Hand-over after the visit to the university robotics lab.

The lab runs an indoor air-ground contest. It needs a small quadcopter with an onboard computer that flies by itself, works alongside a ground rover and bursts balloons hung at flying height. Students fly it near walls and people, and they will bump it. Expect 200 a year.

Their software is tied to this equipment, so it is fixed:
- Dome lidar, 65 x 65 x 60 mm, 265 g, four M3 threads on 48 x 36 mm in its base, plug at the rear. It needs a view all round and a stiff mount.
- Stereo depth camera, 90 x 25 x 25 mm, two M3 threads 45 mm apart in its back, looking forward and slightly down.
- Board camera, 28 mm square, and laser range sensor, 42 x 15 x 16 mm, both looking straight down.
- 12 V, 15 W computer on a 72 x 52 mm carrier, 60 mm wide over its screw lugs and 29 mm tall with its fan and sockets.
- The labs' own six-cell packs: 22.2 V, 4 Ah, 560 g, 120 to 130 mm long, 42 to 46 mm wide, 48 to 52 mm high. Students must be able to swap them without tools.

Targets:
- 10 minutes of hover with everything running, no payload.
- 0.2 kg payload under the body.
- Full thrust at least twice the weight, payload included.
- At most 2.2 kg ready to fly, without payload.
- At most 600 mm long or wide and 330 mm high, with all that is fitted for flight.
- Head-on into a wall at 1 m/s with payload: no blade touches the wall.
- Level drop from 10 cm: no damage.
- 60 N pressed down from above the lidar: the lidar is not touched.
- The pilot can stop all motors by radio.

It flies in dry halls, but is stored in damp ones.

We are a small workshop for drone frames and electronics. We can't cut carbon laminate here, and everything is put together by hand at a bench.

# The design

## What the wall, the drop and ten minutes ask

The pack, lidar, motors with propellers, computer, and cameras with range sensor weigh 560 + 265 + 236 + 97 + 88 = 1,246 g. I aim at 1,700 g in all, but counting frame, guards, boards and screws I estimate 1.95 kg, or 2.15 kg with payload. I size thrust and structure for the heavier figure.

- Hover: 2.15 × 9.81 / 4 = 5.3 N a rotor.
- Wall at 1 m/s: 0.5 × 2.15 × 1² = 1.08 J, shared by two guards.
- Drop from 10 cm: about 90 N a foot, an estimate to be tested.
- Pack and payload at four times their weight: 0.76 × 9.81 × 4 = 30 N on whatever carries them.

## Where the rotors, pack and lidar go

| Choice | Taken | Weighed against it | Why that loses |
|---|---|---|---|
| Propeller | 8 inch, motors on a 310 mm diagonal | 10 inch | With the same gaps it is 581 mm wide and, with the probe, 620 mm long |
| | | 7 inch | Rotor power in hover rises by 8/7, so 10.1 minutes become about 9 |
| Pack | Under the centre plates | On top, at blade height | The corners of a 130 x 46 mm pack lie 97 mm from the motor axes, inside the 101.5 mm blades |
| Lidar | On a mast above the rotors | Dome down under the body | It takes the room of payload and cameras, and looks at the floor |
| Arms | 7075 aluminium | Sintered nylon | The drop puts 328 MPa on the section, several times what nylon bears |
| Guards | Four alike, joined | One ring round the aircraft | A 479 mm mould, and one crack scraps it all |

A 9 inch propeller would also fit, at about 570 mm long. For now I stay at 8 inch because on paper it reaches the ten minutes in a smaller aircraft.

## Four rotors without gears

Each propeller sits directly on a 2807 outrunner of 1,100 rpm/V. Hover takes about 8,000 rpm and 0.07 N m, against 0.15 N m rated. The throttle is limited to 14,000 rpm, where a rotor gives 14 N for 0.22 N m. The motor peaks at 0.25 N m. At 0.0087 N m/A, 0.22 N m is 25 A, within the 30 A that the motor plug takes in short bursts and the 45 A of the controller channel. A collar under the lower of two 4 x 9 x 4 mm bearings holds the bell down against the thrust.

The arm is 5 mm thick and 16 mm wide, and narrows to 10.5 mm at the leg. Its weakest section is beside the long lightening slot, where 8.5 mm of width remains (35.4 mm³). Thrust gives 14 × 79 / 35.4 = 31 MPa there. The drop gives 90 × 129 / 35.4 = 328 MPa, so landing sizes the arm.

## Keeping the wall off the blades

The guard's rim has a radius of 130 mm, about 28 mm outside the blade tips. I estimate a damp rim at 3 N/mm midway between spokes. Half of 1.08 J then gives √(2 × 3 × 540) = 57 N and 19 mm of travel. The rim's top is at 179.5 mm and the blades run above it, which leaves the ring open and light.

## Legs that spring back

Bought 7 x 5 mm carbon tubes splay 30° to feet on a 290 mm square. At 90 N a tube sees 45 N across it, 153 mm from its socket: 45 × 153 / 24.9 = 277 MPa, which a roll-wrapped tube should spring back from.

## A stiff mast and a cage for the lidar

Four 40 mm posts round the computer carry a 3 mm deck that ties their heads together. The lidar's own plate stands 5 mm above it. I estimate the mast's lowest note at 220 Hz; the rotors turn at 133 Hz in hover, and at about 144 Hz with payload. Two crossed 3 mm hoops pass 8 mm over the dome. Their legs stand edge-on and hide about 3° each. The view all round thus has four gaps, 12° in all; whether the lab's software can do with that is to be asked.

## A bay for everybody's packs

Sleeved posts leave 48 mm of width, and there are 54 mm between pad and roof. The pack slides in from the rear until its nose meets the camera bracket. One strap pulls it down and forward, and two foam wedges press on its nose.

## Pieces, materials and processes

| Piece | Material | Process, and what it asks |
|---|---|---|
| Centre plates, lidar and payload plates (2 mm), tray (1.5), deck and hoops (3), arms (5) | 7075-T6 | Drilled, routed, anodised; flat, inside corners rounded |
| Guard, 800 a year | PA6-GF30 | Injection moulded; 1° draft, stepped parting |
| Leg sockets, hoop feet, cowl, bracket, two hangers | PA12 | Sintered; hollows and cross holes without tools |
| Probe | Spring steel 301 | Bent wire, pointed |
| Pad, cushions, insulator | EPDM, foam, PET | Cut from sheet |
| Flight controller, power board | FR4 | Etched and soldered |

Motors, propellers, speed controller, receiver, fuse, standoffs, tubes and fasteners are bought. Metal sleeves line the nylon wherever a screw carries a motor or the battery.

## Current and cables

The pack feeds the power board through an XT90 plug, which takes 90 A in short bursts; full throttle draws 77 A. Behind it a 100 A fuse is soldered on the board. Two short 12 AWG links go on to the speed controller, with an S-bend so that it floats on its grommets. The power board also makes 12 V for the computer and 5 V for the flight controller. Three wires run along each arm to a plug tied on top. The cameras use USB and the lidar Ethernet. The depth camera's cable is tied at the tray's edge, the lidar's at the deck's.

## Building and mending it

Studs, posts, bracket, power board and speed controller go on the lower plate first. Then come the arms on bolts held upright by threaded spacers, the upper plate and the flight controller. Leg sockets, motors and guards follow, then computer, cowl and deck. The lidar and cage arrive as one unit on four standing bolts. Tray, payload plate, legs and pack come next, and propellers last. A broken guard comes off with four motor screws and two joint screws. A leg needs one clamp screw loosened.

## Check against the brief

| Target | Verdict |
|---|---|
| 10 min hover | To be tested: 4 Ah × 0.8 / 19 A = 10.1 min on paper, which leaves no real margin, and falls short with the 8 inch rotors caged |
| 0.2 kg payload | Met on paper: two straps from the box hold it to a plate under the tray, behind the camera. At four times its weight that is 0.2 × 9.81 × 4 = 8 N on four M3 screws. Tied to the rails it would press on the camera cable, so the plate hangs below the cable on standoffs, which end flush under the pack. A payload over 25 mm tall reaches below the down camera's lens and may come into its view |
| Thrust twice the weight | Met on paper: 56 / 21.1 = 2.7, and with caged 9 inch propellers at the same torque 56 × 8/9 / (2.3 × 9.81) = 2.2; thrust to be tested |
| 2.2 kg | By estimate 1.95 kg as drawn, over my own 1,700 g, but up to 2.1 kg with cages, sheath and servo: too near the limit for an estimate to settle; to be weighed |
| 600 x 600 x 330 mm | Met as drawn: 518 long with the probe, 479 wide, 292 high. With 9 inch rotors about 570 long and 530 wide, plus the cages, still to be worked out |
| Wall at 1 m/s | 19 of 28 mm by estimate; to be tested |
| 10 cm drop | Arm at 328 MPa, yielding near 130 N a foot; to be tested |
| 60 N above the lidar | Met on paper: about 107 MPa if one hoop takes it all on held feet, or 30 × 54.5 / 6.1 = 268 MPa on free ones; 7075-T6 yields near 470. Even with its feet free to spread it sinks only 0.18 × 60 × 54.5³ / (71,000 × 31) = 0.8 mm of the 8 mm over the dome |
| Packs | All fit by size, and one strap and a plug free them without tools. The strap's slot in the tray lies 130 mm behind the bracket, since at 125 mm the longest pack would cover it. A 48 mm high one misses the wedges by 0.5 mm and relies on the strap |
| Radio stop | Provided for: a kill switch disarms all four motors through receiver and flight controller; to be tested, also with the signal lost |
| Camera views | Met as drawn: depth camera forward and 10° down, board camera and range sensor straight down |
| Damp storage | Missed: most screws are only blackened steel, which rusts; they must be zinc-plated. The boards need a protective lacquer, not specified yet |

Trade-offs I accept, and hazards that must go:
- The guards stop a wall, but not a finger or a table edge at blade height. Among students who bump it, that is a need missed. Each rotor needs a cage that keeps fingers out, and a 9 inch propeller, throttled to the same 0.22 N m, to win back the ten minutes that its weight costs. Blades of 229 mm don't fit between motors 219 mm apart, so the diagonal must grow to about 346 mm, and arms, guards and cages have to be worked out for it. With the probe's servo, all this may bring the aircraft to 2.1 kg at most: 10.1 × 9/8 / (2.1 / 1.95)^1.5 = 10.2 min on paper, before the cages' drag; weight and drag are to be tested. The model that follows has neither these cages and propellers nor the probe's sheath and servo; all of them hold up its release.
- The probe leads the guards by 39 mm, so it meets a wall first. It comes off when there are no balloons; one set screw holds it. It can also put out an eye, so here too safety among people is missed. The point must stay sheathed, farther behind the guards' front than they give at a wall, until a small servo pushes it out at a balloon, to be tested. Sheath, servo and their place in the nose have to be worked out.
- Full throttle exceeds the motors' rated torque, so it is for short bursts. At its limit of 233 Hz it also passes the mast's note, which would shake the lidar. The 9 inch propellers should end that: at the same torque they stop at 233 × (8/9)^2.5 = 174 Hz. The note itself is to be measured.
- The blades clear the rear of the cowl by only 4.6 mm. A drop tilts the motors inward, so the drop test must show that they don't touch; otherwise the cowl has to be cut back.
- A blown fuse drops the aircraft, but without one a short could set the pack alight. The 100 A fuse behind the XT90 is there to ride out the 77 A of full throttle and the motors' peak of 87 A, and to blow only on a short, which drops the aircraft anyway. Both are to be tested with the labs' packs. The pack's own leads lie ahead of the fuse and stay unprotected; they need a tough sleeve against chafing, which the labs must be asked to fit.

design.py (build123d, millimetres) builds the pieces and their assembly, and ends with product, the parts list, where each made piece names the folder of its shop programs. Part 1 of 3:

FILE: design.py
"""Indoor lidar quadcopter, 310 mm wheelbase. x forward, y to the left, z up; the feet stand on z = 0."""

import math

from build123d import *


def sin(degrees):
    return math.sin(math.radians(degrees))


def cos(degrees):
    return math.cos(math.radians(degrees))


def four(x, y):
    """The corners of a rectangle about the origin."""
    return [(x, y), (-x, y), (-x, -y), (x, -y)]


def pairs(*points):
    """Each point, and its twin on the other side."""
    return [(x, side * y) for x, y in points for side in (1, -1)]


UP = (Align.CENTER, Align.CENTER, Align.MIN)
DOWN = (Align.CENTER, Align.CENTER, Align.MAX)

# Holes
M2, M3, M5 = 2, 3, 5
M2_CLOSE, M2_CLEAR, M3_CLEAR = 2.2, 2.4, 3.4
M3_CLOSE = 3.2
CLINCH_D = 4.2  # a self-clinching M3 standoff, and its hole
LIMITER_D, LIMITER_L = 5, 3  # a metal sleeve wherever a screw that carries motor or battery passes through nylon
M3_SINK, M3_SUNK_HEAD = 6.8, 6.72  # takes an ISO 10642 head
INSERT_D, INSERT_L, INSERT_DEPTH = 4, 4, 6
PILOT_22, PILOT_29 = 1.8, 2.4  # for thread-forming screws of 2.2 and 2.9
BOARD_T = 1.6

WHEELBASE = 310
MOTOR_R = WHEELBASE / 2
ROTORS = {"front left": 45, "rear left": 135, "rear right": 225, "front right": 315}
PLATE_T = 2
ARM_Z, ARM_T, ARM_W = 159, 5, 16
ARM_PAD_D, ARM_BLEND = 27, 12
ARM_NECK_W, ARM_TAPER_R = 10.5, (104, 116)  # beyond the leg the arm carries only the rotor
ARM_BOLT_R, ARM_ROOT = (44, 64), 4.8
ARM_SLOTS, ARM_SLOT_W = [(54, 11), (85, 26)], 7.5  # radius and length; they lighten the arm
MOTOR_PCD, MOTOR_RELIEF = 19, 10  # four M3 on a 19 mm circle, the base of a 28 mm outrunner
SPACER_FLATS, SPACER_H = 5.5, 5  # threaded, so that it holds its bolt upright while the frame is built
LOWER_Z = ARM_Z - SPACER_H - PLATE_T
BAY_Z = LOWER_Z + PLATE_T
UPPER_Z = ARM_Z + ARM_T
TOP_Z = UPPER_Z + PLATE_T
INNER, OUTER = (r * cos(45) for r in ARM_BOLT_R)
ARM_BOLTS = four(INNER, INNER) + four(OUTER, OUTER)
LOBE = OUTER + ARM_W * cos(45)
# Outlines are the left half, from front to rear, as (x, y, corner radius)
WAIST, LOWER_WAIST, UPPER_END = 39, 33, 37
LOWER_OUTLINE = [(84, 6, 5), (71, 25, 8), (60, 33, 6), (LOBE, OUTER + 1, 8), (OUTER, LOBE, 7), (21, LOWER_WAIST, 12), (-21, LOWER_WAIST, 12),
                 (-OUTER, LOBE, 7), (-LOBE, OUTER + 1, 8), (-62, 25, 6), (-86, 25, 4)]
LOWER_WINDOWS = [(0, 0, 20, 40), (3, 0, 52, 20), (-55, 0, 46, 28), (-56, 0, 36, 38)]  # x, y, length, width
UPPER_OUTLINE = [(UPPER_END, UPPER_END - ARM_W * cos(45), 8), (LOBE, OUTER, 7), (OUTER, LOBE, 7), (WAIST - ARM_W * cos(45), WAIST, 8)]
UPPER_WINDOWS = [(0, 0, 44, 43), (0, 0, 56, 22), (0, 21.5, 12, 9)]  # over the board stack and its battery joints, and for its ribbon
WINDOW_R = 3

# Rotor: a 2807 outrunner with 12 teeth of thin electrical steel and 14 N42SH magnets
BASE_D, BASE_T, BASE_TUBE_D, BASE_H = 27, 4, 11, 16.5
BEARING_D, BEARING_W, SHAFT_D = 9, 4, 4  # 684 ball bearings
BEARING_Z = (2, BASE_H - BEARING_W)
STATOR_D, STATOR_Z, STATOR_H, TEETH = 28, 8.8, 7, 12
YOKE_D, TOOTH_W, SHOE_T, SLOT_GAP = 15, 2.4, 1, 1.4
COIL_R, COIL_W, COIL_OVER = (8, 12.7), 4, 1.3
AIR_GAP, MAGNETS, MAGNET_T, MAGNET_GAP, RING_T = 0.25, 14, 1, 1.6, 1
BELL_D, BELL_Z, BELL_H, BELL_TOP, BELL_SPOKES = 33.5, 7.5, 20, 2, 6
COLLAR_D, COLLAR_H = 11, 2.5
LEAD_TAIL = 20
PROP_Z = BELL_H + COLLAR_H
PROP_D, PROP_PITCH, BLADES = 203, 102, 3  # 8 x 4 inch
PROP_HUB_D, PROP_HUB_H, PROP_CONE = 12, 8, 2
BLADE = [(4, 7, 3.4), (14, 12, 2.4), (30, 19, 1.9), (48, 20, 1.6), (68, 17, 1.3), (86, 13, 1), (97, 9, 0.8), (PROP_D / 2, 3.5, 0.6)]  # radius, chord, thickness
BLADE_STEEPEST = 27
SHAFT_TOP = 38.5

# Propeller guards, moulded in glass-filled nylon: each rim drops at both ends and laps its neighbour's.
# Midway between two spokes a damp rim has a stiffness of 3 N/mm, and takes 1.2 J before it reaches the blades.
DRAFT, SHUT_OFF = 1, 5
GUARD_R, SPOKE_ANGLE = 130, 72
GUARD_HUB_D, GUARD_HUB_H, GUARD_HUB_WALL, GUARD_SEAT = 33, 10, 2.2, LIMITER_L
GUARD_Z = ARM_Z - GUARD_HUB_H
RIM_Z, RIM_H, RIM_T, RIM_DROP = 19.5, 11, 3.3, 9.5
RIM_RAMP, RIM_BLEND = (30, 12), 18
RIM_R = GUARD_R - RIM_T / 2
SPOKE_W = (3.4, 2.8)  # at hub and rim
SPOKE_UNDER = [(18, 0), (80, 8), (124, RIM_Z)]  # radius, height
SPOKE_OVER = [(12, 9), (80, 16), (GUARD_R, 28)]
LAP_D, LAP_T, LAP_RELIEF = 8, 3.5, 10.6
LAP_Z = RIM_Z - RIM_DROP
LAP_R = MOTOR_R * cos(45) + math.sqrt(RIM_R ** 2 - (MOTOR_R * sin(45)) ** 2)
LAP_X, LAP_Y = LAP_R * cos(45) - MOTOR_R, LAP_R * sin(45)

# Legs: stock carbon tube in rubber ferrules
LEG_D, LEG_WALL, LEG_L, SPLAY = 7, 1, 172, 30
FOOT_R = 205
FOOT_D, FOOT_NECK, FOOT_H, FOOT_SOLE, FOOT_EDGE, FOOT_GRIP = 11.5, 9, 15, 3, 1, 0.5
FOOT_Z = (FOOT_D / 2 - FOOT_EDGE) * sin(SPLAY) + FOOT_EDGE * (1 - cos(SPLAY))
WASHER_D, WASHER_T = 7, 0.5  # keeps the tube from cutting the sole
LEG_END = FOOT_SOLE + WASHER_T + LEG_L
SOCKET_R = FOOT_R - LEG_END * sin(SPLAY)
SOCKET_DROP = ARM_Z - FOOT_Z - LEG_END * cos(SPLAY)
SOCKET_D, SOCKET_DEPTH, SOCKET_PLAY = 12.5, 22, 0.25
SOCKET_BASE_W, SOCKET_BASE_T = ARM_NECK_W, 7.5
SOCKET_SCREW_R = (104, 128)
CLAMP_W, CLAMP_SLIT, CLAMP_OFFSET, CLAMP_AT, CLAMP_EAR = 9, 1.6, 7, 18, 10
TIE_R = 93
MR30_W, MR30_H, MR30_PITCH, MR30_L, MR30_MOUTH, MR30_GRIP = 11.5, 5.3, 3.5, 12, 5, 9  # MR30 motor plug and socket
MR30_R, MR30_Z = TIE_R + MR30_L / 2, UPPER_Z + MR30_H / 2

# Battery bay: it takes packs of 120 to 130 x 42 to 46 x 48 to 52, and no screw head stands in its roof
POST_FLATS, POST_L, POST_THREAD = 5, 55, 8.5
POST_X, POST_Y = 55, 27
POST_SLEEVE_T, POST_BARE = 0.5, 3  # the sleeve keeps the pack from chafing, and leaves the top bare for a spanner
POSTS = pairs((POST_X, POST_Y), (0, POST_Y), (-POST_X, POST_Y))
TRAY_T = 1.5
TRAY_TOP = LOWER_Z - POST_L
TRAY_Z = TRAY_TOP - TRAY_T
TRAY_SIDE, TRAY_RAIL, TRAY_REAR = 31.5, 21, -76.5
TRAY_OUTLINE = [(59.5, TRAY_SIDE, 4), (50, TRAY_SIDE, 4), (42, TRAY_RAIL, 6), (12, TRAY_RAIL, 6), (5, TRAY_SIDE, 4), (-5, TRAY_SIDE, 4), (-12, TRAY_RAIL, 6),
                (-32, TRAY_RAIL, 6), (-40, TRAY_SIDE, 4), (-60, TRAY_SIDE, 4), (-62, TRAY_RAIL, 3), (TRAY_REAR, TRAY_RAIL, 3)]
TRAY_WINDOWS = [(28, 0, 47, 22), (-30, 0, 51, 22)]
PAD_T, PAD_FRONT, PAD_NOTCH = 1, 59, 10  # rubber over the tray from its very rear edge, so that the pack meets no step
CUSHION_L, CUSHION_W, CUSHION_H, CUSHION_RAMP, CUSHION_TOE = 24, 10, 5.5, 14, 2  # two wedges of soft polyurethane foam over the pack's nose
CUSHION_X, CUSHION_Y = 34, 16
PACK_L, PACK_W, PACK_H, CELLS, PACK_WRAP = 125, 44, 50, 6, 28
PACK_X = -65
LONGEST_END = PACK_X + PACK_L - 130  # the rear end of the longest pack; the strap goes through the tray just behind it
PACK_Z = TRAY_TOP + PAD_T
STRAP_W, STRAP_T, STRAP_BAR, STRAP_GAP = 15, 1, 4, 2.5
STRAP_ANCHOR_X = 44  # the middle of the lower plate's bar, ahead of the boards
STRAP_SLOT = (LONGEST_END - STRAP_GAP / 2, 0, STRAP_GAP, STRAP_W + 3)
ANCHOR_SLOTS = [(STRAP_ANCHOR_X + side * (STRAP_BAR + STRAP_GAP) / 2, *STRAP_SLOT[1:]) for side in (1, -1)]

# Boards in the bay between the centre plates
STACK = 30.5  # the standard 30.5 mm stack pattern, M3
STACK_HOLES = four(STACK / 2, STACK / 2)
GROMMET_D, GROMMET_NECK, GROMMET_LIP = 6, 4, 3
GROMMET_H = 2 * GROMMET_LIP + BOARD_T
ESC_L, ESC_W, ESC_TAB = 40, 47, 5
ESC_Z = BAY_Z + GROMMET_LIP
ESC_PADS_X, ESC_PADS_Y, ESC_SOCKET_Y = (8.5, 12.5, 16.5), 21.5, 16.7
STACK_SPACER_H, STUD_L = 3, 25
FC_SIZE, FC_FRONT, BOARD_CORNER = 40, 36, 3  # the flight controller's tongue reaches over the upper plate, where a hand gets at its USB socket and boot button
FC_GROMMET_Z = BAY_Z + GROMMET_H + STACK_SPACER_H
FC_Z = FC_GROMMET_Z + GROMMET_LIP
FC_SOCKETS = {"power": (-16.8, 0), "computer": (3, -16.8), "speed controller": (0, ESC_SOCKET_Y), "receiver": (32.8, -10.4), "range": (32.8, 10.4)}
FC_USB, FC_BOOT, FC_LAMP = (32.3, 0), (32, -17), (-8, -17.5)
SOCKET_MOUTH, SIGNAL_GRIP = 2.7, 2.5  # JST-GH and JST-SH: from a socket's middle to its mouth, and what a plug stands out
POWER_L, POWER_W, POWER_X, POWER_LIFT = 58, 50, -56, 3
POWER_Z = BAY_Z + POWER_LIFT
POWER_HOLES = four(24.5, 19)
POWER_SCREWS = [(POWER_X + x, y) for x, y in POWER_HOLES]
POWER_SOCKETS = {"battery": (-17, 0), "12 V": (-16, -20), "flight controller": (-15.5, 20), "plus": (-6, 9.5), "minus": (-6, -9.5), "fuse": (-4, 0)}
SUPPLY_SOCKET, SIGNAL_SOCKET = (5.8, 7.4, 7), (4.2, 7.3, 4.2)  # upright JST-XH and JST-GH
LINK_D, LINK_PAD, LINK_Y = 4, (12, 5), 5  # 12 AWG links lie flat on pads at both ends
FUSE = (10, 12, 5)  # width, length, height; it lies between the links
XT90_W, XT90_H, XT90_PITCH, XT90_L, XT90_MOUTH, XT90_GRIP = 20.9, 10.2, 10.9, 27.2, 10.5, 13  # XT90 plug and board socket
XT90_PIN, XT90_TAIL, XT90_BACK = 3.8, 1.5, 2.6
XT90_X = POWER_X + POWER_SOCKETS["battery"][0] + XT90_BACK - XT90_L
XT90_Z = POWER_Z + BOARD_T + XT90_H / 2
INSULATOR_X, INSULATOR_W, INSULATOR_T = (-86, -19), 47, 0.5  # covers the lower plate under every joint of the battery rail
RECEIVER = (18, 11, 3.5)
RECEIVER_AT = (60, -8)

# Computer tower
TOWER_FLATS, TOWER_L, TOWER_X = 6, 40, 14
TOWER_POSTS = pairs((TOWER_X, INNER), (-INNER, INNER))
CARRIER_X, CARRIER_L, CARRIER_W, CARRIER_LIFT = -5, 72, 52, 12
CARRIER_HOLES = pairs((25, CARRIER_W / 2), (-18, CARRIER_W / 2))
CARRIER_Z = TOP_Z + CARRIER_LIFT
MODULE, MODULE_Z = (69.6, 45, 1.2), 6.5  # a 260-pin SO-DIMM computer module
SINK_X, SINK, SINK_Z, SINK_FINS = -11, (54, 39, 13), 9.5, 13
FAN_SIZE, FAN_H, FAN_BLADES = 30, 7, 9
USB_X = (-7.5, 3.8)
USB_C = (8.4, 2.6)  # USB-C plug shell
PLUG_GRIP = 0.06
PORT_Z = CARRIER_Z + BOARD_T + 1.7
LIDAR_PORT_Y, POWER_PORT_Y, SERIAL_PORT_X = 10, -9, -7
WIFI, WIFI_AT = (30, 0.3, 7), (-7, 23)  # a foil aerial inside the cowl: x, height
COWL_EYE, COWL_PLAY, COWL_SPANNER = 4.9, 0.4, 6
COWL_OUTLINE = [(18.5, 35.5, 4), (-33, 35.5, 5), (-46, 20, 8)]
COWL_ROOM = [(17, 34, 2.5), (-32.3, 34, 3.5), (-43, 20.5, 6.5)]  # thicker at the rear, where only a band joins the sides
COWL_SIDE = [(20, 28, 0), (-40, 37, 9), (-47, 29, 8), (-47, 16, 6), (-34, 2, 2), (-26, 6, 2), (-26, 17, 1), (20, 5, 0)]  # x, height, corner radius
COWL_PORT_OPENING, COWL_OUTLET_W, COWL_OUTLET_Z = 21, 36, 23  # the outlet lies in line with the cooler's fins
COWL_TAB_X, COWL_TAB_W = -18, 8
DECK_Z = TOP_Z + TOWER_L
DECK_T, DECK_SIDE = 3, 44  # the deck ties the posts' heads, so that the mast's lowest note lies far above the rotors' 140 Hz in hover
DECK_TOP = DECK_Z + DECK_T
DECK_OUTLINE = [(21, 20, 10), (29, 34, 5), (29, DECK_SIDE, 5), (-30, DECK_SIDE, 6), (-37, 33, 5), (-35, 20, 10)]
DECK_VENT = (-6.5, 0, 43, 50)  # the fan draws through it
LIDAR_SPACERS = four(24, 39)

# Lidar and its cage
LIDAR_PLATE_Z = DECK_TOP + SPACER_H
LIDAR_PLATE_OUTLINE = [(29, 24, 10), (46, 34, 6), (44, 44, 6), (-44, 44, 6), (-46, 34, 6), (-29, 24, 10)]
LIDAR_PLATE_WINDOW = (0, 0, 38, 68)
LIDAR_Z = LIDAR_PLATE_Z + PLATE_T
LIDAR_W, LIDAR_H, LIDAR_BODY_H, LIDAR_CORNER = 65, 60, 32, 7
LIDAR_SHOULDER = [(44, 12), (37, 25), (24, LIDAR_BODY_H)]  # radius, height
LIDAR_COLLAR_D, LIDAR_COLLAR_H, DOME_R = 50, 40, 21.5
LIDAR_SLOTS, LIDAR_SLOT_W, LIDAR_FIN_PITCH, LIDAR_FIN_Z = 9, 4, 6.6, 7
LIDAR_HOLES = four(24, 18)  # four M3 on 48 x 36 in the lidar's base
M12, M12_Z, M12_OUT, M12_MATE = 12, 14.5, 14, 6  # M12 x 1 round socket
LIDAR_PLUG_X, LIDAR_PLUG_L = -LIDAR_W / 2 - M12_OUT + M12_MATE, 36
LIDAR_CABLE_D, SPLITTER_D, SPLITTER_L = 4.5, 8, 26
HOOP_R, HOOP_W, HOOP_T, HOOP_RISE = 57, 5, 3, 10.5
HOOP_CROWN, HOOP_CROWN_W, HOOP_SLOT_W, HOOP_SLOT_L = 3, 22, HOOP_T + 0.3, 4.5
HOOP_PIN_Z = 3
HOOP_FOOT_R = HOOP_R - HOOP_W / 2
HOOP_FOOT_L, HOOP_FOOT_W, HOOP_FOOT_BASE, HOOP_FOOT_H = 8, 9, 5.5, 12
HOOP_Z = LIDAR_Z + HOOP_FOOT_BASE

# Nose: depth camera, probe
DEPTH_CAMERA_AT, DEPTH_CAMERA_TILT = (77, 98), 10  # the middle of its back
DEPTH_CAMERA_W, DEPTH_CAMERA_H, DEPTH_CAMERA_L = 90, 25, 25
DEPTH_CAMERA_PITCH = 45  # two M3, 45 apart, in the camera's back
DEPTH_CAMERA_PORT = (7, -1)
BRACKET_X = PACK_X + PACK_L
BRACKET_W, BRACKET_WALL, BRACKET_SEAT = 58, 2.5, 3
BRACKET_CHEEK = [(0, 0), (16, 0), (10, -24), (10, -35), (17, -40), (12, -66), (8, -66), (0, -52)]  # x, z from the top rear edge
BRACKET_WALL_H = 46
NOSE = [(0, 0), (24, 0), (44, -6), (51, -14), (48, -21), (14, -18), (0, -26)]
NOSE_W, NOSE_EYE = 10, (16, -11)
BRACKET_SCREWS = [(66, 20), (66, -20), (78, 0)]
RANGE_LEAD_AT, RANGE_LEAD_HOLE, RANGE_LEAD_BUSH = (68, 10), 8, 10.2  # passes a four-way JST-GH plug
PROBE_D, PROBE_AT, PROBE_DIP = 1.5, (90, 138.5), 13
PROBE_ROOT, PROBE_BEND, PROBE_BEND_R, PROBE_TIP, PROBE_POINT = 62, 17, 300, 40, 0.6
PROBE_PLAY, PROBE_SCREW_AT, SET_SCREW_L = 0.1, 11, 4
SLEEVE_D, SLEEVE_L = 3, 17
AERIAL_D, AERIAL_L, AERIAL_AT, AERIAL_GRIP = 3.4, 62, (96, 143.5), 0.3  # the receiver's dipole lies across the nylon nose, clear of the plates

# Under the tray: downward camera, range sensor, payload
HANGER_T, HANGER_W = LIMITER_L, 64
DOWN_CAMERA_X, DOWN_CAMERA_BOX, DOWN_CAMERA_BOX_H, DOWN_CAMERA_DROP = 5, 32, 12, 30
DOWN_CAMERA_BOARD, DOWN_CAMERA_PITCH, DOWN_CAMERA_SET = 28, 22, 3
DOWN_CAMERA_Z = TRAY_Z - DOWN_CAMERA_DROP + DOWN_CAMERA_SET
NECK_X, NECK_L, NECK_W = 3, 12, 14
RANGE_AT = (58.5, 87)  # the middle of its back; it looks straight down between two pointed cheeks
RANGE_CHEEK, RANGE_CHEEK_T = [(47, 79, 2), (56, 64, 2), (69, 72, 2), (65, 87, 0)], 1.4  # x, z, corner radius
RANGE_W, RANGE_BODY_W, RANGE_H, RANGE_L, RANGE_PITCH, RANGE_EAR = 42, 30, 15, 16, 36, 2
GUIDE_AT, GUIDE_PEG, GUIDE_SIZE, GUIDE_L, GUIDE_TOE = (40, -28.5), 6.4, 5, 19, 8
GUIDE_Z, GUIDE_TIE_X = TRAY_Z - GUIDE_L, GUIDE_AT[0] - GUIDE_TOE + 3
PAYLOAD_STANDOFFS, PAYLOAD_STANDOFF_L = pairs((-18, 16), (-34, 16)), 16  # they end flush under the pack, and hold the plate below the depth camera's cable
PAYLOAD_TOP = TRAY_TOP - PAYLOAD_STANDOFF_L
PAYLOAD_OUTLINE = [(-13, TRAY_RAIL, 4), (-60, TRAY_RAIL, 4)]
PAYLOAD_SLOTS = [(x, y, STRAP_W + 3, STRAP_GAP) for x, y in pairs((-25, 9), (-47, 9))]  # for two straps

# Ties that hold the lidar's and the depth camera's cables, each through a hole at a plate's left edge
TIE_W, TIE_T, TIE_HOLE, TIE_EDGE, TIE_LOOP = 2.5, 0.9, 4, 5, 5.2
DECK_TIE_X, TRAY_TIE_X = -12, -45


# Sketches

def rounded_polygon(corners):
    """A polygon through (x, y, radius) with each corner rounded."""
    with BuildSketch() as outline:
        with BuildLine():
            Polyline(*[(x, y) for x, y, _ in corners], close=True)
        make_face()
        for x, y, radius in corners:
            if radius:
                fillet(outline.vertices().sort_by_distance((x, y, 0))[0], radius)
    return outline.sketch


def symmetric(half):
    """A rounded polygon from its left half."""
    return rounded_polygon(half + [(x, -y, radius) for x, y, radius in reversed(half)])


def polygon(points):
    return rounded_polygon([(x, y, 0) for x, y in points])


def plate_sketch(half, windows=(), holes=(), slots=()):
    """A flat piece: its outline less windows (x, y, length, width), holes (diameter, places) and narrow slots."""
    outline = symmetric(half)
    with BuildSketch() as plan:
        add(outline)
        for radius, openings in ((WINDOW_R, windows), (1.1, slots)):
            for x, y, length, width in openings:
                with Locations((x, y)):
                    RectangleRounded(length, width, radius, mode=Mode.SUBTRACT)
        for diameter, places in holes:
            with Locations(*places):
                Circle(diameter / 2, mode=Mode.SUBTRACT)
    return plan.sketch


def flat(sketch, thickness):
    with BuildPart() as piece:
        extrude(sketch, thickness, dir=(0, 0, 1))
    return piece.part


def turned(profile):
    """A round piece from its half section (radius, height)."""
    section = Plane.XZ * polygon(profile)
    with BuildPart() as piece:
        revolve(section, Axis.Z)
    return piece.part


# Routed pieces

def make_lower_plate():
    holes = [(M3_CLOSE, ARM_BOLTS + POSTS), (M3, STACK_HOLES), (CLINCH_D, POWER_SCREWS), (M3_CLEAR, BRACKET_SCREWS), (RANGE_LEAD_BUSH + 0.8, [RANGE_LEAD_AT])]
    return flat(plate_sketch(LOWER_OUTLINE, LOWER_WINDOWS, holes, ANCHOR_SLOTS), PLATE_T)


def make_upper_plate():
    half = UPPER_OUTLINE + [(-x, y, radius) for x, y, radius in reversed(UPPER_OUTLINE)]
    holes = [(M3_CLOSE, ARM_BOLTS + TOWER_POSTS[:2] + CARRIER_HOLES)]
    return flat(plate_sketch(half, UPPER_WINDOWS, holes), PLATE_T)


def make_arm():
    """The motor's axis is the origin, +x outward."""
    wide, narrow = (r - MOTOR_R for r in ARM_TAPER_R)
    beam = symmetric([(0, ARM_NECK_W / 2, 0), (narrow, ARM_NECK_W / 2, 20), (wide, ARM_W / 2, 20), (ARM_BOLT_R[0] - ARM_ROOT - MOTOR_R, ARM_W / 2, 5)])
    with BuildPart() as arm:
        with BuildSketch() as plan:
            add(beam)
            Circle(ARM_PAD_D / 2)
            fillet(plan.vertices().filter_by_position(Axis.X, -ARM_PAD_D / 2, -1), ARM_BLEND)
            Circle(MOTOR_RELIEF / 2, mode=Mode.SUBTRACT)
            with PolarLocations(MOTOR_PCD / 2, 4, 45):
                Circle(M3_CLOSE / 2, mode=Mode.SUBTRACT)
            with Locations(*[(r - MOTOR_R, 0) for r in ARM_BOLT_R]):
                Circle(M3_CLOSE / 2, mode=Mode.SUBTRACT)
            for r, length in ARM_SLOTS:
                with Locations((r - MOTOR_R, 0)):
                    SlotOverall(length, ARM_SLOT_W, mode=Mode.SUBTRACT)
        extrude(amount=ARM_T)
        with Locations(*[(r - MOTOR_R, 0, ARM_T) for r in SOCKET_SCREW_R]):
            CounterSinkHole(M3_CLOSE / 2, M3_SINK / 2, counter_sink_angle=90)
    return arm.part


def make_battery_tray():
    holes = [(M3_CLOSE, POSTS), (TIE_HOLE, [(TRAY_TIE_X, TRAY_SIDE - TIE_EDGE)]), (CLINCH_D, PAYLOAD_STANDOFFS)]
    return flat(plate_sketch(TRAY_OUTLINE, TRAY_WINDOWS, holes, [STRAP_SLOT]), TRAY_T)


def make_payload_plate():
    """Drawn upside down: the payload's side, with its sunk screws, is on top."""
    plan = plate_sketch(PAYLOAD_OUTLINE, slots=PAYLOAD_SLOTS)
    with BuildPart() as plate:
        extrude(plan, PLATE_T, dir=(0, 0, 1))
        with Locations(*[(x, y, PLATE_T) for x, y in PAYLOAD_STANDOFFS]):
            CounterSinkHole(M3_CLOSE / 2, M3_SINK / 2, counter_sink_angle=90)
    return plate.part


def make_deck():
    holes = [(M3_CLOSE, TOWER_POSTS + LIDAR_SPACERS), (TIE_HOLE, [(DECK_TIE_X, DECK_SIDE - TIE_EDGE)])]
    return flat(plate_sketch(DECK_OUTLINE, [DECK_VENT], holes), DECK_T)


def make_lidar_plate():
    feet = four(HOOP_FOOT_R * cos(45), HOOP_FOOT_R * sin(45))
    return flat(plate_sketch(LIDAR_PLATE_OUTLINE, [LIDAR_PLATE_WINDOW], [(M3_CLOSE, LIDAR_HOLES + LIDAR_SPACERS + feet)]), PLATE_T)


def hoop(slot_from_above):
    """A flat hoop of the cage, with half of the cross joint in its crown; the toes stand on y = 0."""
    inner, top = HOOP_R - HOOP_W, HOOP_RISE + HOOP_R + HOOP_CROWN
    crown = rounded_polygon([(-HOOP_CROWN_W / 2, top - 5, 0), (HOOP_CROWN_W / 2, top - 5, 0), (3.5, top, 3), (-3.5, top, 3)])
    floor = top - HOOP_SLOT_L if slot_from_above else HOOP_RISE + inner + HOOP_SLOT_L
    with BuildSketch() as side:
        with Locations((0, HOOP_RISE)):
            Circle(HOOP_R)
            Circle(inner, mode=Mode.SUBTRACT)
            Rectangle(3 * HOOP_R, 2 * HOOP_R, align=(Align.CENTER, Align.MAX), mode=Mode.SUBTRACT)
        with Locations((HOOP_FOOT_R, 0), (-HOOP_FOOT_R, 0)):
            Rectangle(HOOP_W, HOOP_RISE, align=(Align.CENTER, Align.MIN))
        with Locations((HOOP_FOOT_R, HOOP_PIN_Z), (-HOOP_FOOT_R, HOOP_PIN_Z)):
            Circle(M2_CLOSE / 2, mode=Mode.SUBTRACT)
        add(crown)
        fillet(side.vertices().filter_by_position(Axis.Y, top - 4.9, top - 2.5), 8)
        with Locations((0, floor)):
            RectangleRounded(HOOP_SLOT_W, 10, 1.1, align=(Align.CENTER, Align.MIN if slot_from_above else Align.MAX), mode=Mode.SUBTRACT)
    return flat(side.sketch, HOOP_T)


def make_lower_hoop():
    return hoop(slot_from_above=True)


def make_upper_hoop():
    return hoop(slot_from_above=False)


# The moulded guard

def under_spoke(curve):
    """All that lies under a spoke's curve, as a half section about the motor's axis."""
    (r0, z0), (r1, z1) = curve[0], curve[-1]
    with BuildSketch(Plane.XZ) as section:
        with BuildLine():
            ThreePointArc(*curve)
            Polyline((r1, z1), (3 * GUARD_R, z1), (3 * GUARD_R, -40), (0, -40), (0, z0), (r0, z0))
        make_face()
    return section.sketch


def under_rim(height, shift=0):
    """All that lies under an edge of the rim, seen from the side."""
    high, low = (x + shift for x in RIM_RAMP)
    return Plane.XZ * rounded_polygon([(2 * GUARD_R, height, 0), (high, height, RIM_BLEND), (low, height - RIM_DROP, RIM_BLEND),
                                       (-GUARD_R, height - RIM_DROP, 0), (-GUARD_R, -50, 0), (2 * GUARD_R, -50, 0)])


def guard_parting():
    """The room under the guard; its top is the mould's parting."""
    spokes, rim = under_spoke(SPOKE_UNDER), under_rim(RIM_Z)
    with BuildPart() as room:
        revolve(Rot(0, 0, 180) * spokes, Axis.Z)
        extrude(rim, 2 * GUARD_R, both=True, mode=Mode.INTERSECT)
    return room.part


def guard_body():
    """Hub, spokes, rim and laps, carried on down past the parting."""
    foot, top = LAP_Z - 1, RIM_Z + RIM_H + 1
    lean, span = (top - foot) * sin(DRAFT), math.degrees(math.atan2(LAP_Y, LAP_X))
    wall = Rot(0, 0, -span) * (Plane.XZ * polygon([(GUARD_R - RIM_T, foot), (GUARD_R, foot), (GUARD_R - lean, top), (GUARD_R - RIM_T + lean, top)]))
    rim_top, spoke_top = under_rim(RIM_Z + RIM_H, 3), Rot(0, 0, 180) * under_spoke(SPOKE_OVER)
    spoke = symmetric([(RIM_R, SPOKE_W[1] / 2, 0), (GUARD_HUB_D / 2 - 2, SPOKE_W[0] / 2, 0)])
    with BuildPart() as spokes:
        with BuildSketch(Plane.XY.offset(-1)):
            with PolarLocations(0, 3, -SPOKE_ANGLE, 3 * SPOKE_ANGLE):
                add(spoke)
        extrude(amount=top, taper=DRAFT)
        revolve(spoke_top, Axis.Z, mode=Mode.INTERSECT)
    with BuildPart() as body:
        revolve(wall, Axis.Z, 2 * span)
        with Locations((LAP_X, LAP_Y, foot), (LAP_X, -LAP_Y, foot)):
            Cone(LAP_D / 2, LAP_D / 2 - lean, top - foot, align=UP)
        extrude(rim_top, 2 * GUARD_R, both=True, mode=Mode.INTERSECT)
        with Locations((LAP_X, LAP_Y, LAP_Z + LAP_T)):
            Cone(LAP_RELIEF / 2, LAP_RELIEF / 2 + RIM_H * sin(DRAFT), RIM_H, align=UP, mode=Mode.SUBTRACT)
        add(spokes.part)
        with Locations((0, 0, GUARD_HUB_H)):
            Cone(GUARD_HUB_D / 2, GUARD_HUB_D / 2 - GUARD_HUB_H * sin(DRAFT), GUARD_HUB_H + 1, align=DOWN)
    return body.part


def guard_cores():
    """The hub's hollow, the motor's holes, and the holes and relief of the laps."""
    radius, depth = GUARD_HUB_D / 2 - GUARD_HUB_WALL, GUARD_HUB_H - GUARD_SEAT
    with BuildPart() as cores:
        with Locations((0, 0, depth)):
            Cone(radius, radius - depth * sin(DRAFT), depth + 2, align=DOWN)
            Cylinder(MOTOR_RELIEF / 2, GUARD_SEAT, align=UP)
            with PolarLocations(MOTOR_PCD / 2, 4, 45):
                Cylinder(LIMITER_D / 2, GUARD_SEAT, align=UP)
        with Locations((LAP_X, LAP_Y, LAP_Z + LAP_T)):
            Cylinder(M3_CLEAR / 2, LAP_T + 2, align=DOWN)
        with Locations((LAP_X, -LAP_Y, LAP_Z + LAP_T)):
            Cone(LAP_RELIEF / 2 + (LAP_T + 2) * sin(SHUT_OFF), LAP_RELIEF / 2, LAP_T + 2, align=DOWN)
            Cylinder(PILOT_29 / 2, RIM_H - LAP_T, align=UP)
    return cores.part


def make_guard():
    body, parting, cores = guard_body(), guard_parting(), guard_cores()
    with BuildPart() as guard:
        add(body)
        add(parting, mode=Mode.SUBTRACT)
        add(cores, mode=Mode.SUBTRACT)
    return guard.part


# Sintered nylon pieces

def along_leg():
    """From the leg socket's origin: the leg's upper end, z down the leg, x inboard."""
    return Plane(origin=(0, 0, -SOCKET_DROP), x_dir=(-cos(SPLAY), 0, -sin(SPLAY)), z_dir=(sin(SPLAY), 0, -cos(SPLAY)))


def make_leg_socket():
    """The origin lies on the arm's underside, over the leg's end."""
    screws = [r - SOCKET_R for r in SOCKET_SCREW_R]
    leg = along_leg()
    with BuildPart() as socket:
        with Locations(leg.offset(-6)):
            Cylinder(SOCKET_D / 2, SOCKET_DEPTH + 6, align=UP)
            Box(CLAMP_EAR, CLAMP_W, SOCKET_DEPTH + 6, align=(Align.MIN, Align.CENTER, Align.MIN))
        fillet(socket.edges().filter_by(Axis.Y).sort_by(Axis.Z)[0], 3)
        split(bisect_by=Plane.XY, keep=Keep.BOTTOM)
        with BuildSketch():
            with Locations((sum(screws) / 2, 0)):
                SlotCenterToCenter(screws[1] - screws[0], SOCKET_BASE_W)
        extrude(amount=-SOCKET_BASE_T)
        with Locations(*[(x, 0) for x in screws]):
            Cylinder(INSERT_D / 2, INSERT_DEPTH, align=DOWN, mode=Mode.SUBTRACT)
        with Locations(leg):
            Cylinder((LEG_D + SOCKET_PLAY) / 2, SOCKET_DEPTH, align=UP, mode=Mode.SUBTRACT)
            with Locations((0, 0, SOCKET_DEPTH)):
                Cone(LEG_D / 2, LEG_D / 2 + 0.6, 0.6, align=DOWN, mode=Mode.SUBTRACT)
                Box(CLAMP_EAR + 1, CLAMP_SLIT, SOCKET_DEPTH - 6, align=(Align.MIN, Align.CENTER, Align.MAX), mode=Mode.SUBTRACT)
            with Locations((CLAMP_OFFSET, 0, CLAMP_AT)):
                Cylinder(M2_CLEAR / 2, CLAMP_W, rotation=(90, 0, 0), mode=Mode.SUBTRACT)
    return socket.part


def make_hoop_foot():
    """A fork for a hoop's toe, over a threaded insert."""
    with BuildPart() as foot:
        Box(HOOP_FOOT_L, HOOP_FOOT_W, HOOP_FOOT_H, align=UP)
        fillet(foot.edges().filter_by(Axis.Y).group_by(Axis.Z)[-1], 3)
        with Locations((0, 0, HOOP_FOOT_BASE)):
            Box(HOOP_FOOT_L, HOOP_SLOT_W, HOOP_FOOT_H, align=UP, mode=Mode.SUBTRACT)
        chamfer(foot.edges().filter_by(Axis.X).group_by(Axis.Z)[-1].sort_by(Axis.Y)[1:3], 0.4)
        with Locations((0, 0, HOOP_FOOT_BASE + HOOP_PIN_Z)):
            Cylinder(M2_CLEAR / 2, HOOP_FOOT_W, rotation=(90, 0, 0), mode=Mode.SUBTRACT)
        Cylinder(INSERT_D / 2, INSERT_L + 0.5, align=UP, mode=Mode.SUBTRACT)
    return foot.part


def make_cowl():
    """Slides over the four tower posts and stands on its rear sleeves; two tabs under the deck keep it down. It is open at both ends of the cooler."""
    outside, room, side = symmetric(COWL_OUTLINE), symmetric(COWL_ROOM), Plane.XZ * rounded_polygon(COWL_SIDE)
    outer, inner = COWL_OUTLINE[0][1], COWL_ROOM[0][1]
    with BuildPart() as cowl:
        with BuildSketch():
            add(outside)
            add(room, mode=Mode.SUBTRACT)
            with Locations(*TOWER_POSTS[:2]):
                Circle(COWL_EYE)
        extrude(amount=TOWER_L)
        extrude(side, TOWER_L, both=True, mode=Mode.INTERSECT)
        with Locations(*TOWER_POSTS[2:]):
            Cylinder(COWL_EYE, TOWER_L - COWL_SPANNER, align=UP)
        with Locations(*[(x, y, TOWER_L - COWL_PLAY) for x, y in pairs((COWL_TAB_X, (outer + inner) / 2))]):
            Box(COWL_TAB_W, outer - inner, 2 * COWL_SPANNER, align=DOWN)
        with Locations(*[(x, y, TOWER_L - COWL_SPANNER) for x, y in TOWER_POSTS[2:]]):
            Cylinder(1.5 * TOWER_FLATS, COWL_SPANNER, align=UP, mode=Mode.SUBTRACT)
        with Locations(*TOWER_POSTS):
            Cylinder((TOWER_FLATS / cos(30) + COWL_PLAY) / 2, TOWER_L, align=UP, mode=Mode.SUBTRACT)
        with Locations((COWL_OUTLINE[0][0], 0)):
            Box(2 * COWL_EYE, CARRIER_W + 1, TOWER_L, align=UP, mode=Mode.SUBTRACT)
        with Locations((COWL_OUTLINE[-1][0], 0, COWL_OUTLET_Z)):
            Box(2 * COWL_EYE, COWL_OUTLET_W, TOWER_L, align=UP, mode=Mode.SUBTRACT)
        with Locations((sum(USB_X) / 2, outer)):
            Box(22.4, 2 * COWL_EYE, COWL_PORT_OPENING, align=UP, mode=Mode.SUBTRACT)
        with Locations((COWL_OUTLINE[-1][0], POWER_PORT_Y)):
            Box(2 * COWL_EYE, 9, CARRIER_LIFT + 1, align=UP, mode=Mode.SUBTRACT)
    return cowl.part


def depth_camera_place():
    return Pos(DEPTH_CAMERA_AT[0], 0, DEPTH_CAMERA_AT[1]) * Rot(0, DEPTH_CAMERA_TILT, 0)


def probe_place():
    return Pos(PROBE_AT[0], 0, PROBE_AT[1]) * Rot(0, PROBE_DIP, 0)


def probe_screw_place():
    """On the nose's right face, z outward."""
    return probe_place() * Pos(PROBE_SCREW_AT, -NOSE_W / 2, 0) * Rot(90, 0, 0)


def make_camera_bracket():
    """Stops the battery, seats the depth camera, holds probe and aerial, and bushes the range sensor's lead; the origin is the middle of its top rear edge."""
    here = Pos(-BRACKET_X, 0, -LOWER_Z)
    cheek, nose = Plane.XZ * polygon(BRACKET_CHEEK), Plane.XZ * rounded_polygon([(x, z, 3 * (x > 30)) for x, z in NOSE])
    screws = [(x - BRACKET_X, y) for x, y in BRACKET_SCREWS]
    with BuildPart() as bracket:
        extrude(cheek, BRACKET_W / 2, both=True)
        with Locations((BRACKET_WALL, 0, -BRACKET_WALL)):
            Box(BRACKET_W, BRACKET_W - 2 * BRACKET_WALL, 80, align=(Align.MIN, Align.CENTER, Align.MAX), mode=Mode.SUBTRACT)
        with Locations((0, 0, -BRACKET_WALL_H)):
            Box(BRACKET_W, BRACKET_W - 2 * BRACKET_WALL, 80, align=DOWN, mode=Mode.SUBTRACT)
        with Locations(*[(0, y, -BRACKET_WALL_H / 2 - 3) for y in (15, -15)]):
            Box(2 * BRACKET_WALL, 14, 26, mode=Mode.SUBTRACT)
        extrude(nose, NOSE_W / 2, both=True)
        with Locations(*screws[:2]):
            Cylinder(4.5, INSERT_DEPTH + 1.5, align=DOWN)
        with Locations(here * depth_camera_place()):
            Box(BRACKET_SEAT, BRACKET_W, DEPTH_CAMERA_H + 2, align=(Align.MAX, Align.CENTER, Align.CENTER))
            with Locations((0, DEPTH_CAMERA_PITCH / 2), (0, -DEPTH_CAMERA_PITCH / 2)):
                Cylinder(M3_CLEAR / 2, 2 * BRACKET_SEAT, rotation=(0, 90, 0), mode=Mode.SUBTRACT)
        with Locations(*screws):
            Cylinder(INSERT_D / 2, INSERT_DEPTH, align=DOWN, mode=Mode.SUBTRACT)
        with Locations((RANGE_LEAD_AT[0] - BRACKET_X, RANGE_LEAD_AT[1])):
            Cylinder(RANGE_LEAD_BUSH / 2, PLATE_T + 0.5, align=UP)
            Cylinder(RANGE_LEAD_HOLE / 2, 4 * BRACKET_WALL, mode=Mode.SUBTRACT)
        with Locations((NOSE_EYE[0], 0, NOSE_EYE[1])):
            Cylinder(2, NOSE_W, rotation=(90, 0, 0), mode=Mode.SUBTRACT)
        with Locations(here * probe_place() * Rot(0, 90, 0)):
            Cylinder(PROBE_D / 2 + PROBE_PLAY, PROBE_ROOT, align=UP, mode=Mode.SUBTRACT)
        with Locations(here * probe_screw_place()):
            Cylinder(INSERT_D / 2, NOSE_W / 2, align=DOWN, mode=Mode.SUBTRACT)
        with Locations(here * Pos(AERIAL_AT[0], 0, AERIAL_AT[1])):
            Cylinder((AERIAL_D - AERIAL_GRIP) / 2, NOSE_W, rotation=(90, 0, 0), mode=Mode.SUBTRACT)
    return bracket.part


def make_camera_hanger():
    """Hangs on the screws of the two middle battery posts; the origin lies between them, under the tray."""
    top = DOWN_CAMERA_BOX_H - DOWN_CAMERA_DROP
    corners = [(DOWN_CAMERA_X + x, y, DOWN_CAMERA_SET - DOWN_CAMERA_DROP) for x, y in four(DOWN_CAMERA_PITCH / 2, DOWN_CAMERA_PITCH / 2)]
    with BuildPart() as hanger:
        with BuildSketch(Plane.XY.offset(top)):
            with Locations((DOWN_CAMERA_X, 0)):
                RectangleRounded(DOWN_CAMERA_BOX, DOWN_CAMERA_BOX, 3)
        extrude(amount=-DOWN_CAMERA_BOX_H)
        chamfer(hanger.edges().group_by(Axis.Z)[-1], 1)
        with BuildSketch(Plane.XY.offset(top - 2)):
            with Locations((DOWN_CAMERA_X, 0)):
                RectangleRounded(DOWN_CAMERA_BOX - 3, DOWN_CAMERA_BOX - 3, 1.5)
        extrude(amount=-DOWN_CAMERA_BOX_H, mode=Mode.SUBTRACT)
        with Locations(*corners):
            Box(7.5, 7.5, DOWN_CAMERA_BOX_H - DOWN_CAMERA_SET - 1.5, align=UP)
            Cylinder(PILOT_22 / 2, 6.5, align=UP, mode=Mode.SUBTRACT)
        with BuildSketch():
            with Locations((NECK_X, 0)):
                RectangleRounded(NECK_L, NECK_W, 2)
        extrude(amount=top)
        with BuildSketch():
            with Locations((NECK_X - 1, 0)):
                RectangleRounded(NECK_L + 3, HANGER_W, 4)
            with Locations(*POSTS[2:4]):
                Circle(LIMITER_D / 2, mode=Mode.SUBTRACT)
        extrude(amount=-HANGER_T)
        with Locations((NECK_X, -3, -HANGER_T - 1)):
            Box(6, 16, -top, align=(Align.CENTER, Align.MIN, Align.MAX), mode=Mode.SUBTRACT)
    return hanger.part


def range_place():
    """The middle of the range sensor's back, z the way it looks."""
    return Pos(RANGE_AT[0], 0, RANGE_AT[1]) * Rot(0, 180, 0)


def make_range_hanger():
    """Hangs on the screws of the two front battery posts; the depth camera's cable is tied to the toe of its peg."""
    here = Pos(-POST_X, 0, -TRAY_Z)
    (back, _, _), (front, _, _) = RANGE_CHEEK[0], RANGE_CHEEK[-1]
    cheek = here * (Plane.XZ * rounded_polygon([(back, TRAY_Z, 0), *RANGE_CHEEK, (front, TRAY_Z, 0)]))
    rear, room = GUIDE_AT[0] - POST_X - GUIDE_PEG / 2, RANGE_W + 0.8
    with BuildPart() as hanger:
        extrude(cheek, room / 2 + RANGE_CHEEK_T, both=True)
        with Locations(here * range_place()):
            Box(RANGE_W, room, RANGE_W, align=UP, mode=Mode.SUBTRACT)
            Box(RANGE_W, RANGE_BODY_W - 2, RANGE_W, align=DOWN, mode=Mode.SUBTRACT)
        with BuildSketch():
            RectangleRounded(2 * LIMITER_D - 1, HANGER_W, 3)
            with Locations((rear, GUIDE_AT[1])):
                Rectangle(-rear, GUIDE_PEG, align=(Align.MIN, Align.CENTER))
        extrude(amount=-HANGER_T)
        with Locations((0, POST_Y), (0, -POST_Y)):
            Cylinder(LIMITER_D / 2, HANGER_T, align=DOWN, mode=Mode.SUBTRACT)
        with Locations((GUIDE_AT[0] - POST_X, GUIDE_AT[1])):
            Box(GUIDE_PEG, GUIDE_PEG, GUIDE_L + GUIDE_PEG / 2, align=DOWN)
            with Locations((0, 0, -GUIDE_L)):
                Cylinder(GUIDE_SIZE / 2, GUIDE_TOE, rotation=(0, -90, 0), align=UP)
        with Locations(here * range_place()):
            with Locations((0, RANGE_PITCH / 2), (0, -RANGE_PITCH / 2)):
                Cylinder(PILOT_22 / 2, 6, align=DOWN, mode=Mode.SUBTRACT)
    return hanger.part


# Bent and cut pieces

def probe_path():
    with BuildLine(Plane.XZ) as path:
        root = Line((0, 0), (PROBE_ROOT, 0))
        bow = JernArc((PROBE_ROOT, 0), (1, 0), PROBE_BEND_R, PROBE_BEND)
        PolarLine(bow @ 1, PROBE_TIP, PROBE_BEND)
    return path.wire()


def make_probe():
    path = probe_path()
    with BuildPart() as probe:
        with BuildSketch(Plane.YZ):
            Circle(PROBE_D / 2)
        sweep(path=path)
        chamfer(probe.faces().filter_by(GeomType.PLANE).edges(), PROBE_POINT)
    return probe.part


def make_battery_pad():
    half = [(PAD_FRONT, TRAY_RAIL, 2), (TRAY_REAR, TRAY_RAIL, 3), (TRAY_REAR, PAD_NOTCH, 1), (PACK_X, PAD_NOTCH, 1)]
    return flat(plate_sketch(half, TRAY_WINDOWS), PAD_T)


def make_battery_cushion():
    """Cut on its side; the edge y = 0 is stuck to the bay's roof, and the pack runs up the ramp."""
    return flat(rounded_polygon([(0, 0, 0), (CUSHION_L, 0, 0), (CUSHION_L, CUSHION_H, 1), (CUSHION_RAMP, CUSHION_H, 6), (0, CUSHION_TOE, 0)]), CUSHION_W)


def make_board_insulator():
    rear, front = INSULATOR_X
    half = [(front, INSULATOR_W / 2, BOARD_CORNER), (rear, INSULATOR_W / 2, BOARD_CORNER)]
    return flat(plate_sketch(half, holes=[(CLINCH_D + 0.4, POWER_SCREWS)]), INSULATOR_T)


# The maker's own boards

def make_flight_controller():
    """The origin is the middle of its four holes."""
    half = [(FC_FRONT, FC_SIZE / 2, BOARD_CORNER), (-FC_SIZE / 2, FC_SIZE / 2, BOARD_CORNER)]
    return flat(plate_sketch(half, holes=[(GROMMET_NECK, STACK_HOLES)]), BOARD_T)


def make_power_board():
    half = [(POWER_L / 2, POWER_W / 2, BOARD_CORNER), (-POWER_L / 2, POWER_W / 2, BOARD_CORNER)]
    pins = pairs((POWER_SOCKETS["battery"][0], XT90_PITCH / 2))
    return flat(plate_sketch(half, holes=[(M3_CLOSE, POWER_HOLES), (XT90_PIN, pins)]), BOARD_T)


# Bought: legs, feet and hexagon standoffs

def make_leg():
    return tube(LEG_D, LEG_D - 2 * LEG_WALL, LEG_L)


def make_foot():
    bore = (LEG_D - FOOT_GRIP) / 2
    section = Plane.XZ * rounded_polygon([(0, 0, 0), (FOOT_D / 2, 0, FOOT_EDGE), (FOOT_D / 2, FOOT_SOLE, 0), (FOOT_NECK / 2, FOOT_H, 0),
                                          (bore, FOOT_H, 0), (bore, FOOT_SOLE, 0), (0, FOOT_SOLE, 0)])
    with BuildPart() as foot:
        revolve(section, Axis.Z)
    return foot.part


def standoff(flats, length, depth=None):
    """Tapped M3 right through, or to a depth from both ends."""
    with BuildPart() as post:
        with BuildSketch():
            RegularPolygon(flats / 2, 6, major_radius=False)
        extrude(amount=length)
        Cylinder(M3 / 2, depth or length, align=UP, mode=Mode.SUBTRACT)
        if depth:
            with Locations((0, 0, length)):
                Cylinder(M3 / 2, depth, align=DOWN, mode=Mode.SUBTRACT)
    return post.part


def make_battery_post():
    return standoff(POST_FLATS, POST_L, POST_THREAD)


def make_tower_post():
    return standoff(TOWER_FLATS, TOWER_L, POST_THREAD)


def make_computer_post():
    return standoff(POST_FLATS, CARRIER_LIFT)


def make_spacer():
    return standoff(SPACER_FLATS, SPACER_H)


# Bought: the motor, with z = 0 on the arm, and the propellers

def make_motor_base():
    with BuildPart() as base:
        with BuildSketch():
            Circle(BASE_D / 2)
            with PolarLocations(9.3, 4):
                SlotOverall(7.6, 5, rotation=90, mode=Mode.SUBTRACT)
            with PolarLocations(MOTOR_PCD / 2, 4, 45):
                Circle(M3 / 2, mode=Mode.SUBTRACT)
        extrude(amount=BASE_T)
        Cylinder(BASE_TUBE_D / 2, BASE_H, align=UP)
        with Locations((0, 0, BASE_T)):
            Cone(7, 6.5, STATOR_Z - BASE_T, align=UP)
        with Locations((-LEAD_TAIL, 0, 0)):
            Box(LEAD_TAIL - BASE_D / 2 + 1, 6.4, 2.8, align=(Align.MIN, Align.CENTER, Align.MIN))
        Cylinder(BEARING_D / 2 - 1, BASE_H, align=UP, mode=Mode.SUBTRACT)
        Cylinder(BEARING_D / 2, BEARING_Z[0] + BEARING_W, align=UP, mode=Mode.SUBTRACT)
        with Locations((0, 0, BEARING_Z[1])):
            Cylinder(BEARING_D / 2, BEARING_W, align=UP, mode=Mode.SUBTRACT)
    return base.part


def make_motor_stator():
    with BuildPart() as stator:
        with BuildSketch(Plane.XY.offset(STATOR_Z)):
            Circle(STATOR_D / 2)
            Circle(STATOR_D / 2 - SHOE_T, mode=Mode.SUBTRACT)
            with PolarLocations(STATOR_D / 2, TEETH, 180 / TEETH):
                Rectangle(4 * SHOE_T, SLOT_GAP, mode=Mode.SUBTRACT)
            with PolarLocations(0, TEETH):
                Rectangle(STATOR_D / 2 - SHOE_T / 2, TOOTH_W, align=(Align.MIN, Align.CENTER))
            Circle(YOKE_D / 2)
            Circle(BASE_TUBE_D / 2, mode=Mode.SUBTRACT)
        extrude(amount=STATOR_H)
    return stator.part


def make_motor_winding():
    """Twelve coils, and the ring of wire that links them."""
    with BuildPart() as coil:
        with BuildSketch(Plane.YZ.offset(COIL_R[0])):
            RectangleRounded(COIL_W, STATOR_H + 2 * COIL_OVER, 1.4)
            Rectangle(TOOTH_W, STATOR_H, mode=Mode.SUBTRACT)
        extrude(amount=COIL_R[1] - COIL_R[0])
    with BuildPart() as winding:
        with Locations((0, 0, STATOR_Z + STATOR_H / 2)):
            with PolarLocations(0, TEETH):
                add(coil.part)
        with BuildSketch(Plane.XY.offset(STATOR_Z - COIL_OVER - 0.6)):
            Circle(COIL_R[0] + 1.6)
            Circle(COIL_R[0] + 0.4, mode=Mode.SUBTRACT)
        extrude(amount=1)
    return winding.part


def make_motor_bearing():
    outer, inner = BEARING_D / 2, SHAFT_D / 2
    face = [(inner, 0), (inner + 0.8, 0), (inner + 0.8, 0.3), (outer - 0.7, 0.3), (outer - 0.7, 0), (outer, 0)]
    return turned(face + [(r, BEARING_W - z) for r, z in reversed(face)])


def make_motor_magnets():
    """Fourteen magnets in their steel ring."""
    bore = STATOR_D / 2 + AIR_GAP
    with BuildPart() as magnets:
        with BuildSketch(Plane.XY.offset(STATOR_Z - 0.3)):
            Circle(bore + MAGNET_T + 0.1)
            with PolarLocations(bore + MAGNET_T / 2, MAGNETS):
                Rectangle(3 * MAGNET_T, MAGNET_GAP, mode=Mode.SUBTRACT)
            Circle(bore, mode=Mode.SUBTRACT)
        extrude(amount=STATOR_H + 0.6)
        with BuildSketch(Plane.XY.offset(BELL_Z)):
            Circle(bore + MAGNET_T + RING_T)
            Circle(bore + MAGNET_T, mode=Mode.SUBTRACT)
        extrude(amount=BELL_H - BELL_TOP - BELL_Z)
    return magnets.part


def make_motor_bell():
    bore, under = STATOR_D / 2 + AIR_GAP + MAGNET_T + RING_T, BELL_H - BELL_TOP
    section = Plane.XZ * polygon([(SHAFT_D / 2, BASE_H + 0.1), (2.8, BASE_H + 0.1), (4.5, under), (bore, under), (bore, BELL_Z), (BELL_D / 2, BELL_Z), (BELL_D / 2, BELL_H - 1.2),
                                  (BELL_D / 2 - 1.2, BELL_H), (COLLAR_D / 2 + 1, BELL_H), (COLLAR_D / 2, PROP_Z), (SHAFT_D / 2, PROP_Z)])
    vent = rounded_polygon([(7.2, -2.4, 1), (13.4, -5.6, 1.5), (14.6, 0, 5), (13.4, 5.6, 1.5), (7.2, 2.4, 1)])
    with BuildPart() as bell:
        revolve(section, Axis.Z)
        with BuildSketch(Plane.XY.offset(under)):
            with PolarLocations(0, BELL_SPOKES):
                add(vent)
        extrude(amount=BELL_TOP + 1, mode=Mode.SUBTRACT)
    return bell.part


def make_motor_shaft():
    """M5 for the propeller nut above, a retaining collar under the lower bearing."""
    under = BEARING_Z[0] - 0.1
    return turned([(0, 0.4), (2.8, 0.4), (2.8, under), (SHAFT_D / 2, under), (SHAFT_D / 2, PROP_Z), (M5 / 2, PROP_Z),
                   (M5 / 2, SHAFT_TOP - 0.6), (M5 / 2 - 0.6, SHAFT_TOP), (0, SHAFT_TOP)])

def blade_section(radius, chord, thickness):
    """A cambered section, set to the pitch; its leading edge is toward +y."""
    angle = min(math.degrees(math.atan(PROP_PITCH / (2 * math.pi * radius))), BLADE_STEEPEST)
    place = Plane(origin=(radius, 0, PROP_HUB_H / 2 + radius * sin(PROP_CONE)), x_dir=(0, cos(angle), sin(angle)), z_dir=(1, 0, 0))
    nose, tail, camber = (0.42 * chord, 0), (-0.58 * chord, 0), 0.03 * chord
    with BuildSketch(place) as section:
        with BuildLine():
            for side in (0.5, -0.5):
                Spline(nose, (0.3 * chord, 0.5 * camber + 0.75 * side * thickness), (0.05 * chord, camber + side * thickness), (-0.3 * chord, 0.7 * camber + 0.65 * side * thickness), tail)
        make_face()
    return section.sketch


def make_ccw_propeller():
    sections = [blade_section(*row) for row in BLADE]
    with BuildPart() as blade:
        loft(sections)
    with BuildPart() as propeller:
        Cylinder(PROP_HUB_D / 2, PROP_HUB_H, align=UP)
        with PolarLocations(0, BLADES):
            add(blade.part)
        Cylinder(M5 / 2 + 0.03, PROP_HUB_H, align=UP, mode=Mode.SUBTRACT)
    return propeller.part


def make_cw_propeller():
    other_hand = make_ccw_propeller()
    with BuildPart() as propeller:
        mirror(other_hand, Plane.XZ)
    return propeller.part


# Bought: sensors

def make_lidar_body():
    with BuildPart() as body:
        with BuildSketch():
            RectangleRounded(LIDAR_W, LIDAR_W, LIDAR_CORNER)
        extrude(amount=LIDAR_COLLAR_H)
        with BuildSketch(Plane.XZ):
            with BuildLine():
                ThreePointArc(*LIDAR_SHOULDER)
                Polyline(LIDAR_SHOULDER[-1], (0, LIDAR_BODY_H), (0, 0), (LIDAR_SHOULDER[0][0], 0), LIDAR_SHOULDER[0])
            make_face()
        revolve(axis=Axis.Z, mode=Mode.INTERSECT)
        with BuildSketch(Plane.XY.offset(LIDAR_FIN_Z)):
            with GridLocations(LIDAR_FIN_PITCH, 0, LIDAR_SLOTS, 1):
                Rectangle(LIDAR_SLOT_W, 2 * LIDAR_W)
            Rectangle(LIDAR_W, LIDAR_COLLAR_D - 6, mode=Mode.SUBTRACT)
            with Locations((LIDAR_W / 2, 0)):
                with GridLocations(0, LIDAR_FIN_PITCH, 1, LIDAR_SLOTS - 4):
                    Rectangle(16, LIDAR_SLOT_W)
        extrude(amount=LIDAR_BODY_H, mode=Mode.SUBTRACT)
        Cylinder(LIDAR_COLLAR_D / 2, LIDAR_COLLAR_H - 4, align=UP)
        with Locations((0, 0, LIDAR_COLLAR_H)):
            Cone(LIDAR_COLLAR_D / 2, DOME_R + 1.5, 4, align=DOWN)
        with Locations(Plane(origin=(-LIDAR_W / 2, 0, M12_Z), z_dir=(-1, 0, 0))):
            Cylinder(M12 / 2, M12_OUT, align=UP)
            Cylinder(8.5, 5, align=UP)
        with Locations(*LIDAR_HOLES):
            Cylinder(M3 / 2, 5, align=UP, mode=Mode.SUBTRACT)
    return body.part


def make_lidar_window():
    with BuildPart() as window:
        with Locations((0, 0, LIDAR_H - DOME_R)):
            Sphere(DOME_R)
            Sphere(DOME_R - 1.5, mode=Mode.SUBTRACT)
        split(bisect_by=Plane.XY.offset(LIDAR_COLLAR_H))
    return window.part


def make_lidar_scanner():
    """The mirror head under the dome"""
    return turned([(0, LIDAR_COLLAR_H), (14, LIDAR_COLLAR_H), (14, LIDAR_COLLAR_H + 3), (7, LIDAR_COLLAR_H + 5), (11, LIDAR_COLLAR_H + 13), (0, LIDAR_COLLAR_H + 14)])


def make_lidar_plug():
    """z runs from the mouth of the M12 nut to the cable."""
    return turned([(M12 / 2, 0), (7.5, 0), (7.5, 9), (6.5, 9), (6.5, 10), (7, 10), (7, 19), (5.5, 22), (4.5, 24), (3.4, LIDAR_PLUG_L), (0, LIDAR_PLUG_L), (0, M12_MATE), (M12 / 2, M12_MATE)])


def make_depth_camera():
    """The origin is the middle of its back; it looks along +x."""
    with BuildPart() as camera:
        with BuildSketch(Plane.YZ):
            RectangleRounded(DEPTH_CAMERA_W, DEPTH_CAMERA_H, 9)
        extrude(amount=DEPTH_CAMERA_L)
        fillet(camera.edges().group_by(Axis.X)[0], 2)
        fillet(camera.edges().group_by(Axis.X)[-1], 1)
        with BuildSketch(Plane.YZ.offset(DEPTH_CAMERA_L)):
            RectangleRounded(DEPTH_CAMERA_W - 4, DEPTH_CAMERA_H - 4, 7)
        extrude(amount=-1.5, mode=Mode.SUBTRACT)
        with Locations((0, DEPTH_CAMERA_PITCH / 2), (0, -DEPTH_CAMERA_PITCH / 2)):
            Cylinder(M3 / 2, 8, rotation=(0, 90, 0), mode=Mode.SUBTRACT)
        with BuildSketch(Plane.XZ.offset(DEPTH_CAMERA_W / 2)):
            with Locations(DEPTH_CAMERA_PORT):
                SlotOverall(*USB_C)
        extrude(amount=-6.5, mode=Mode.SUBTRACT)
    return camera.part
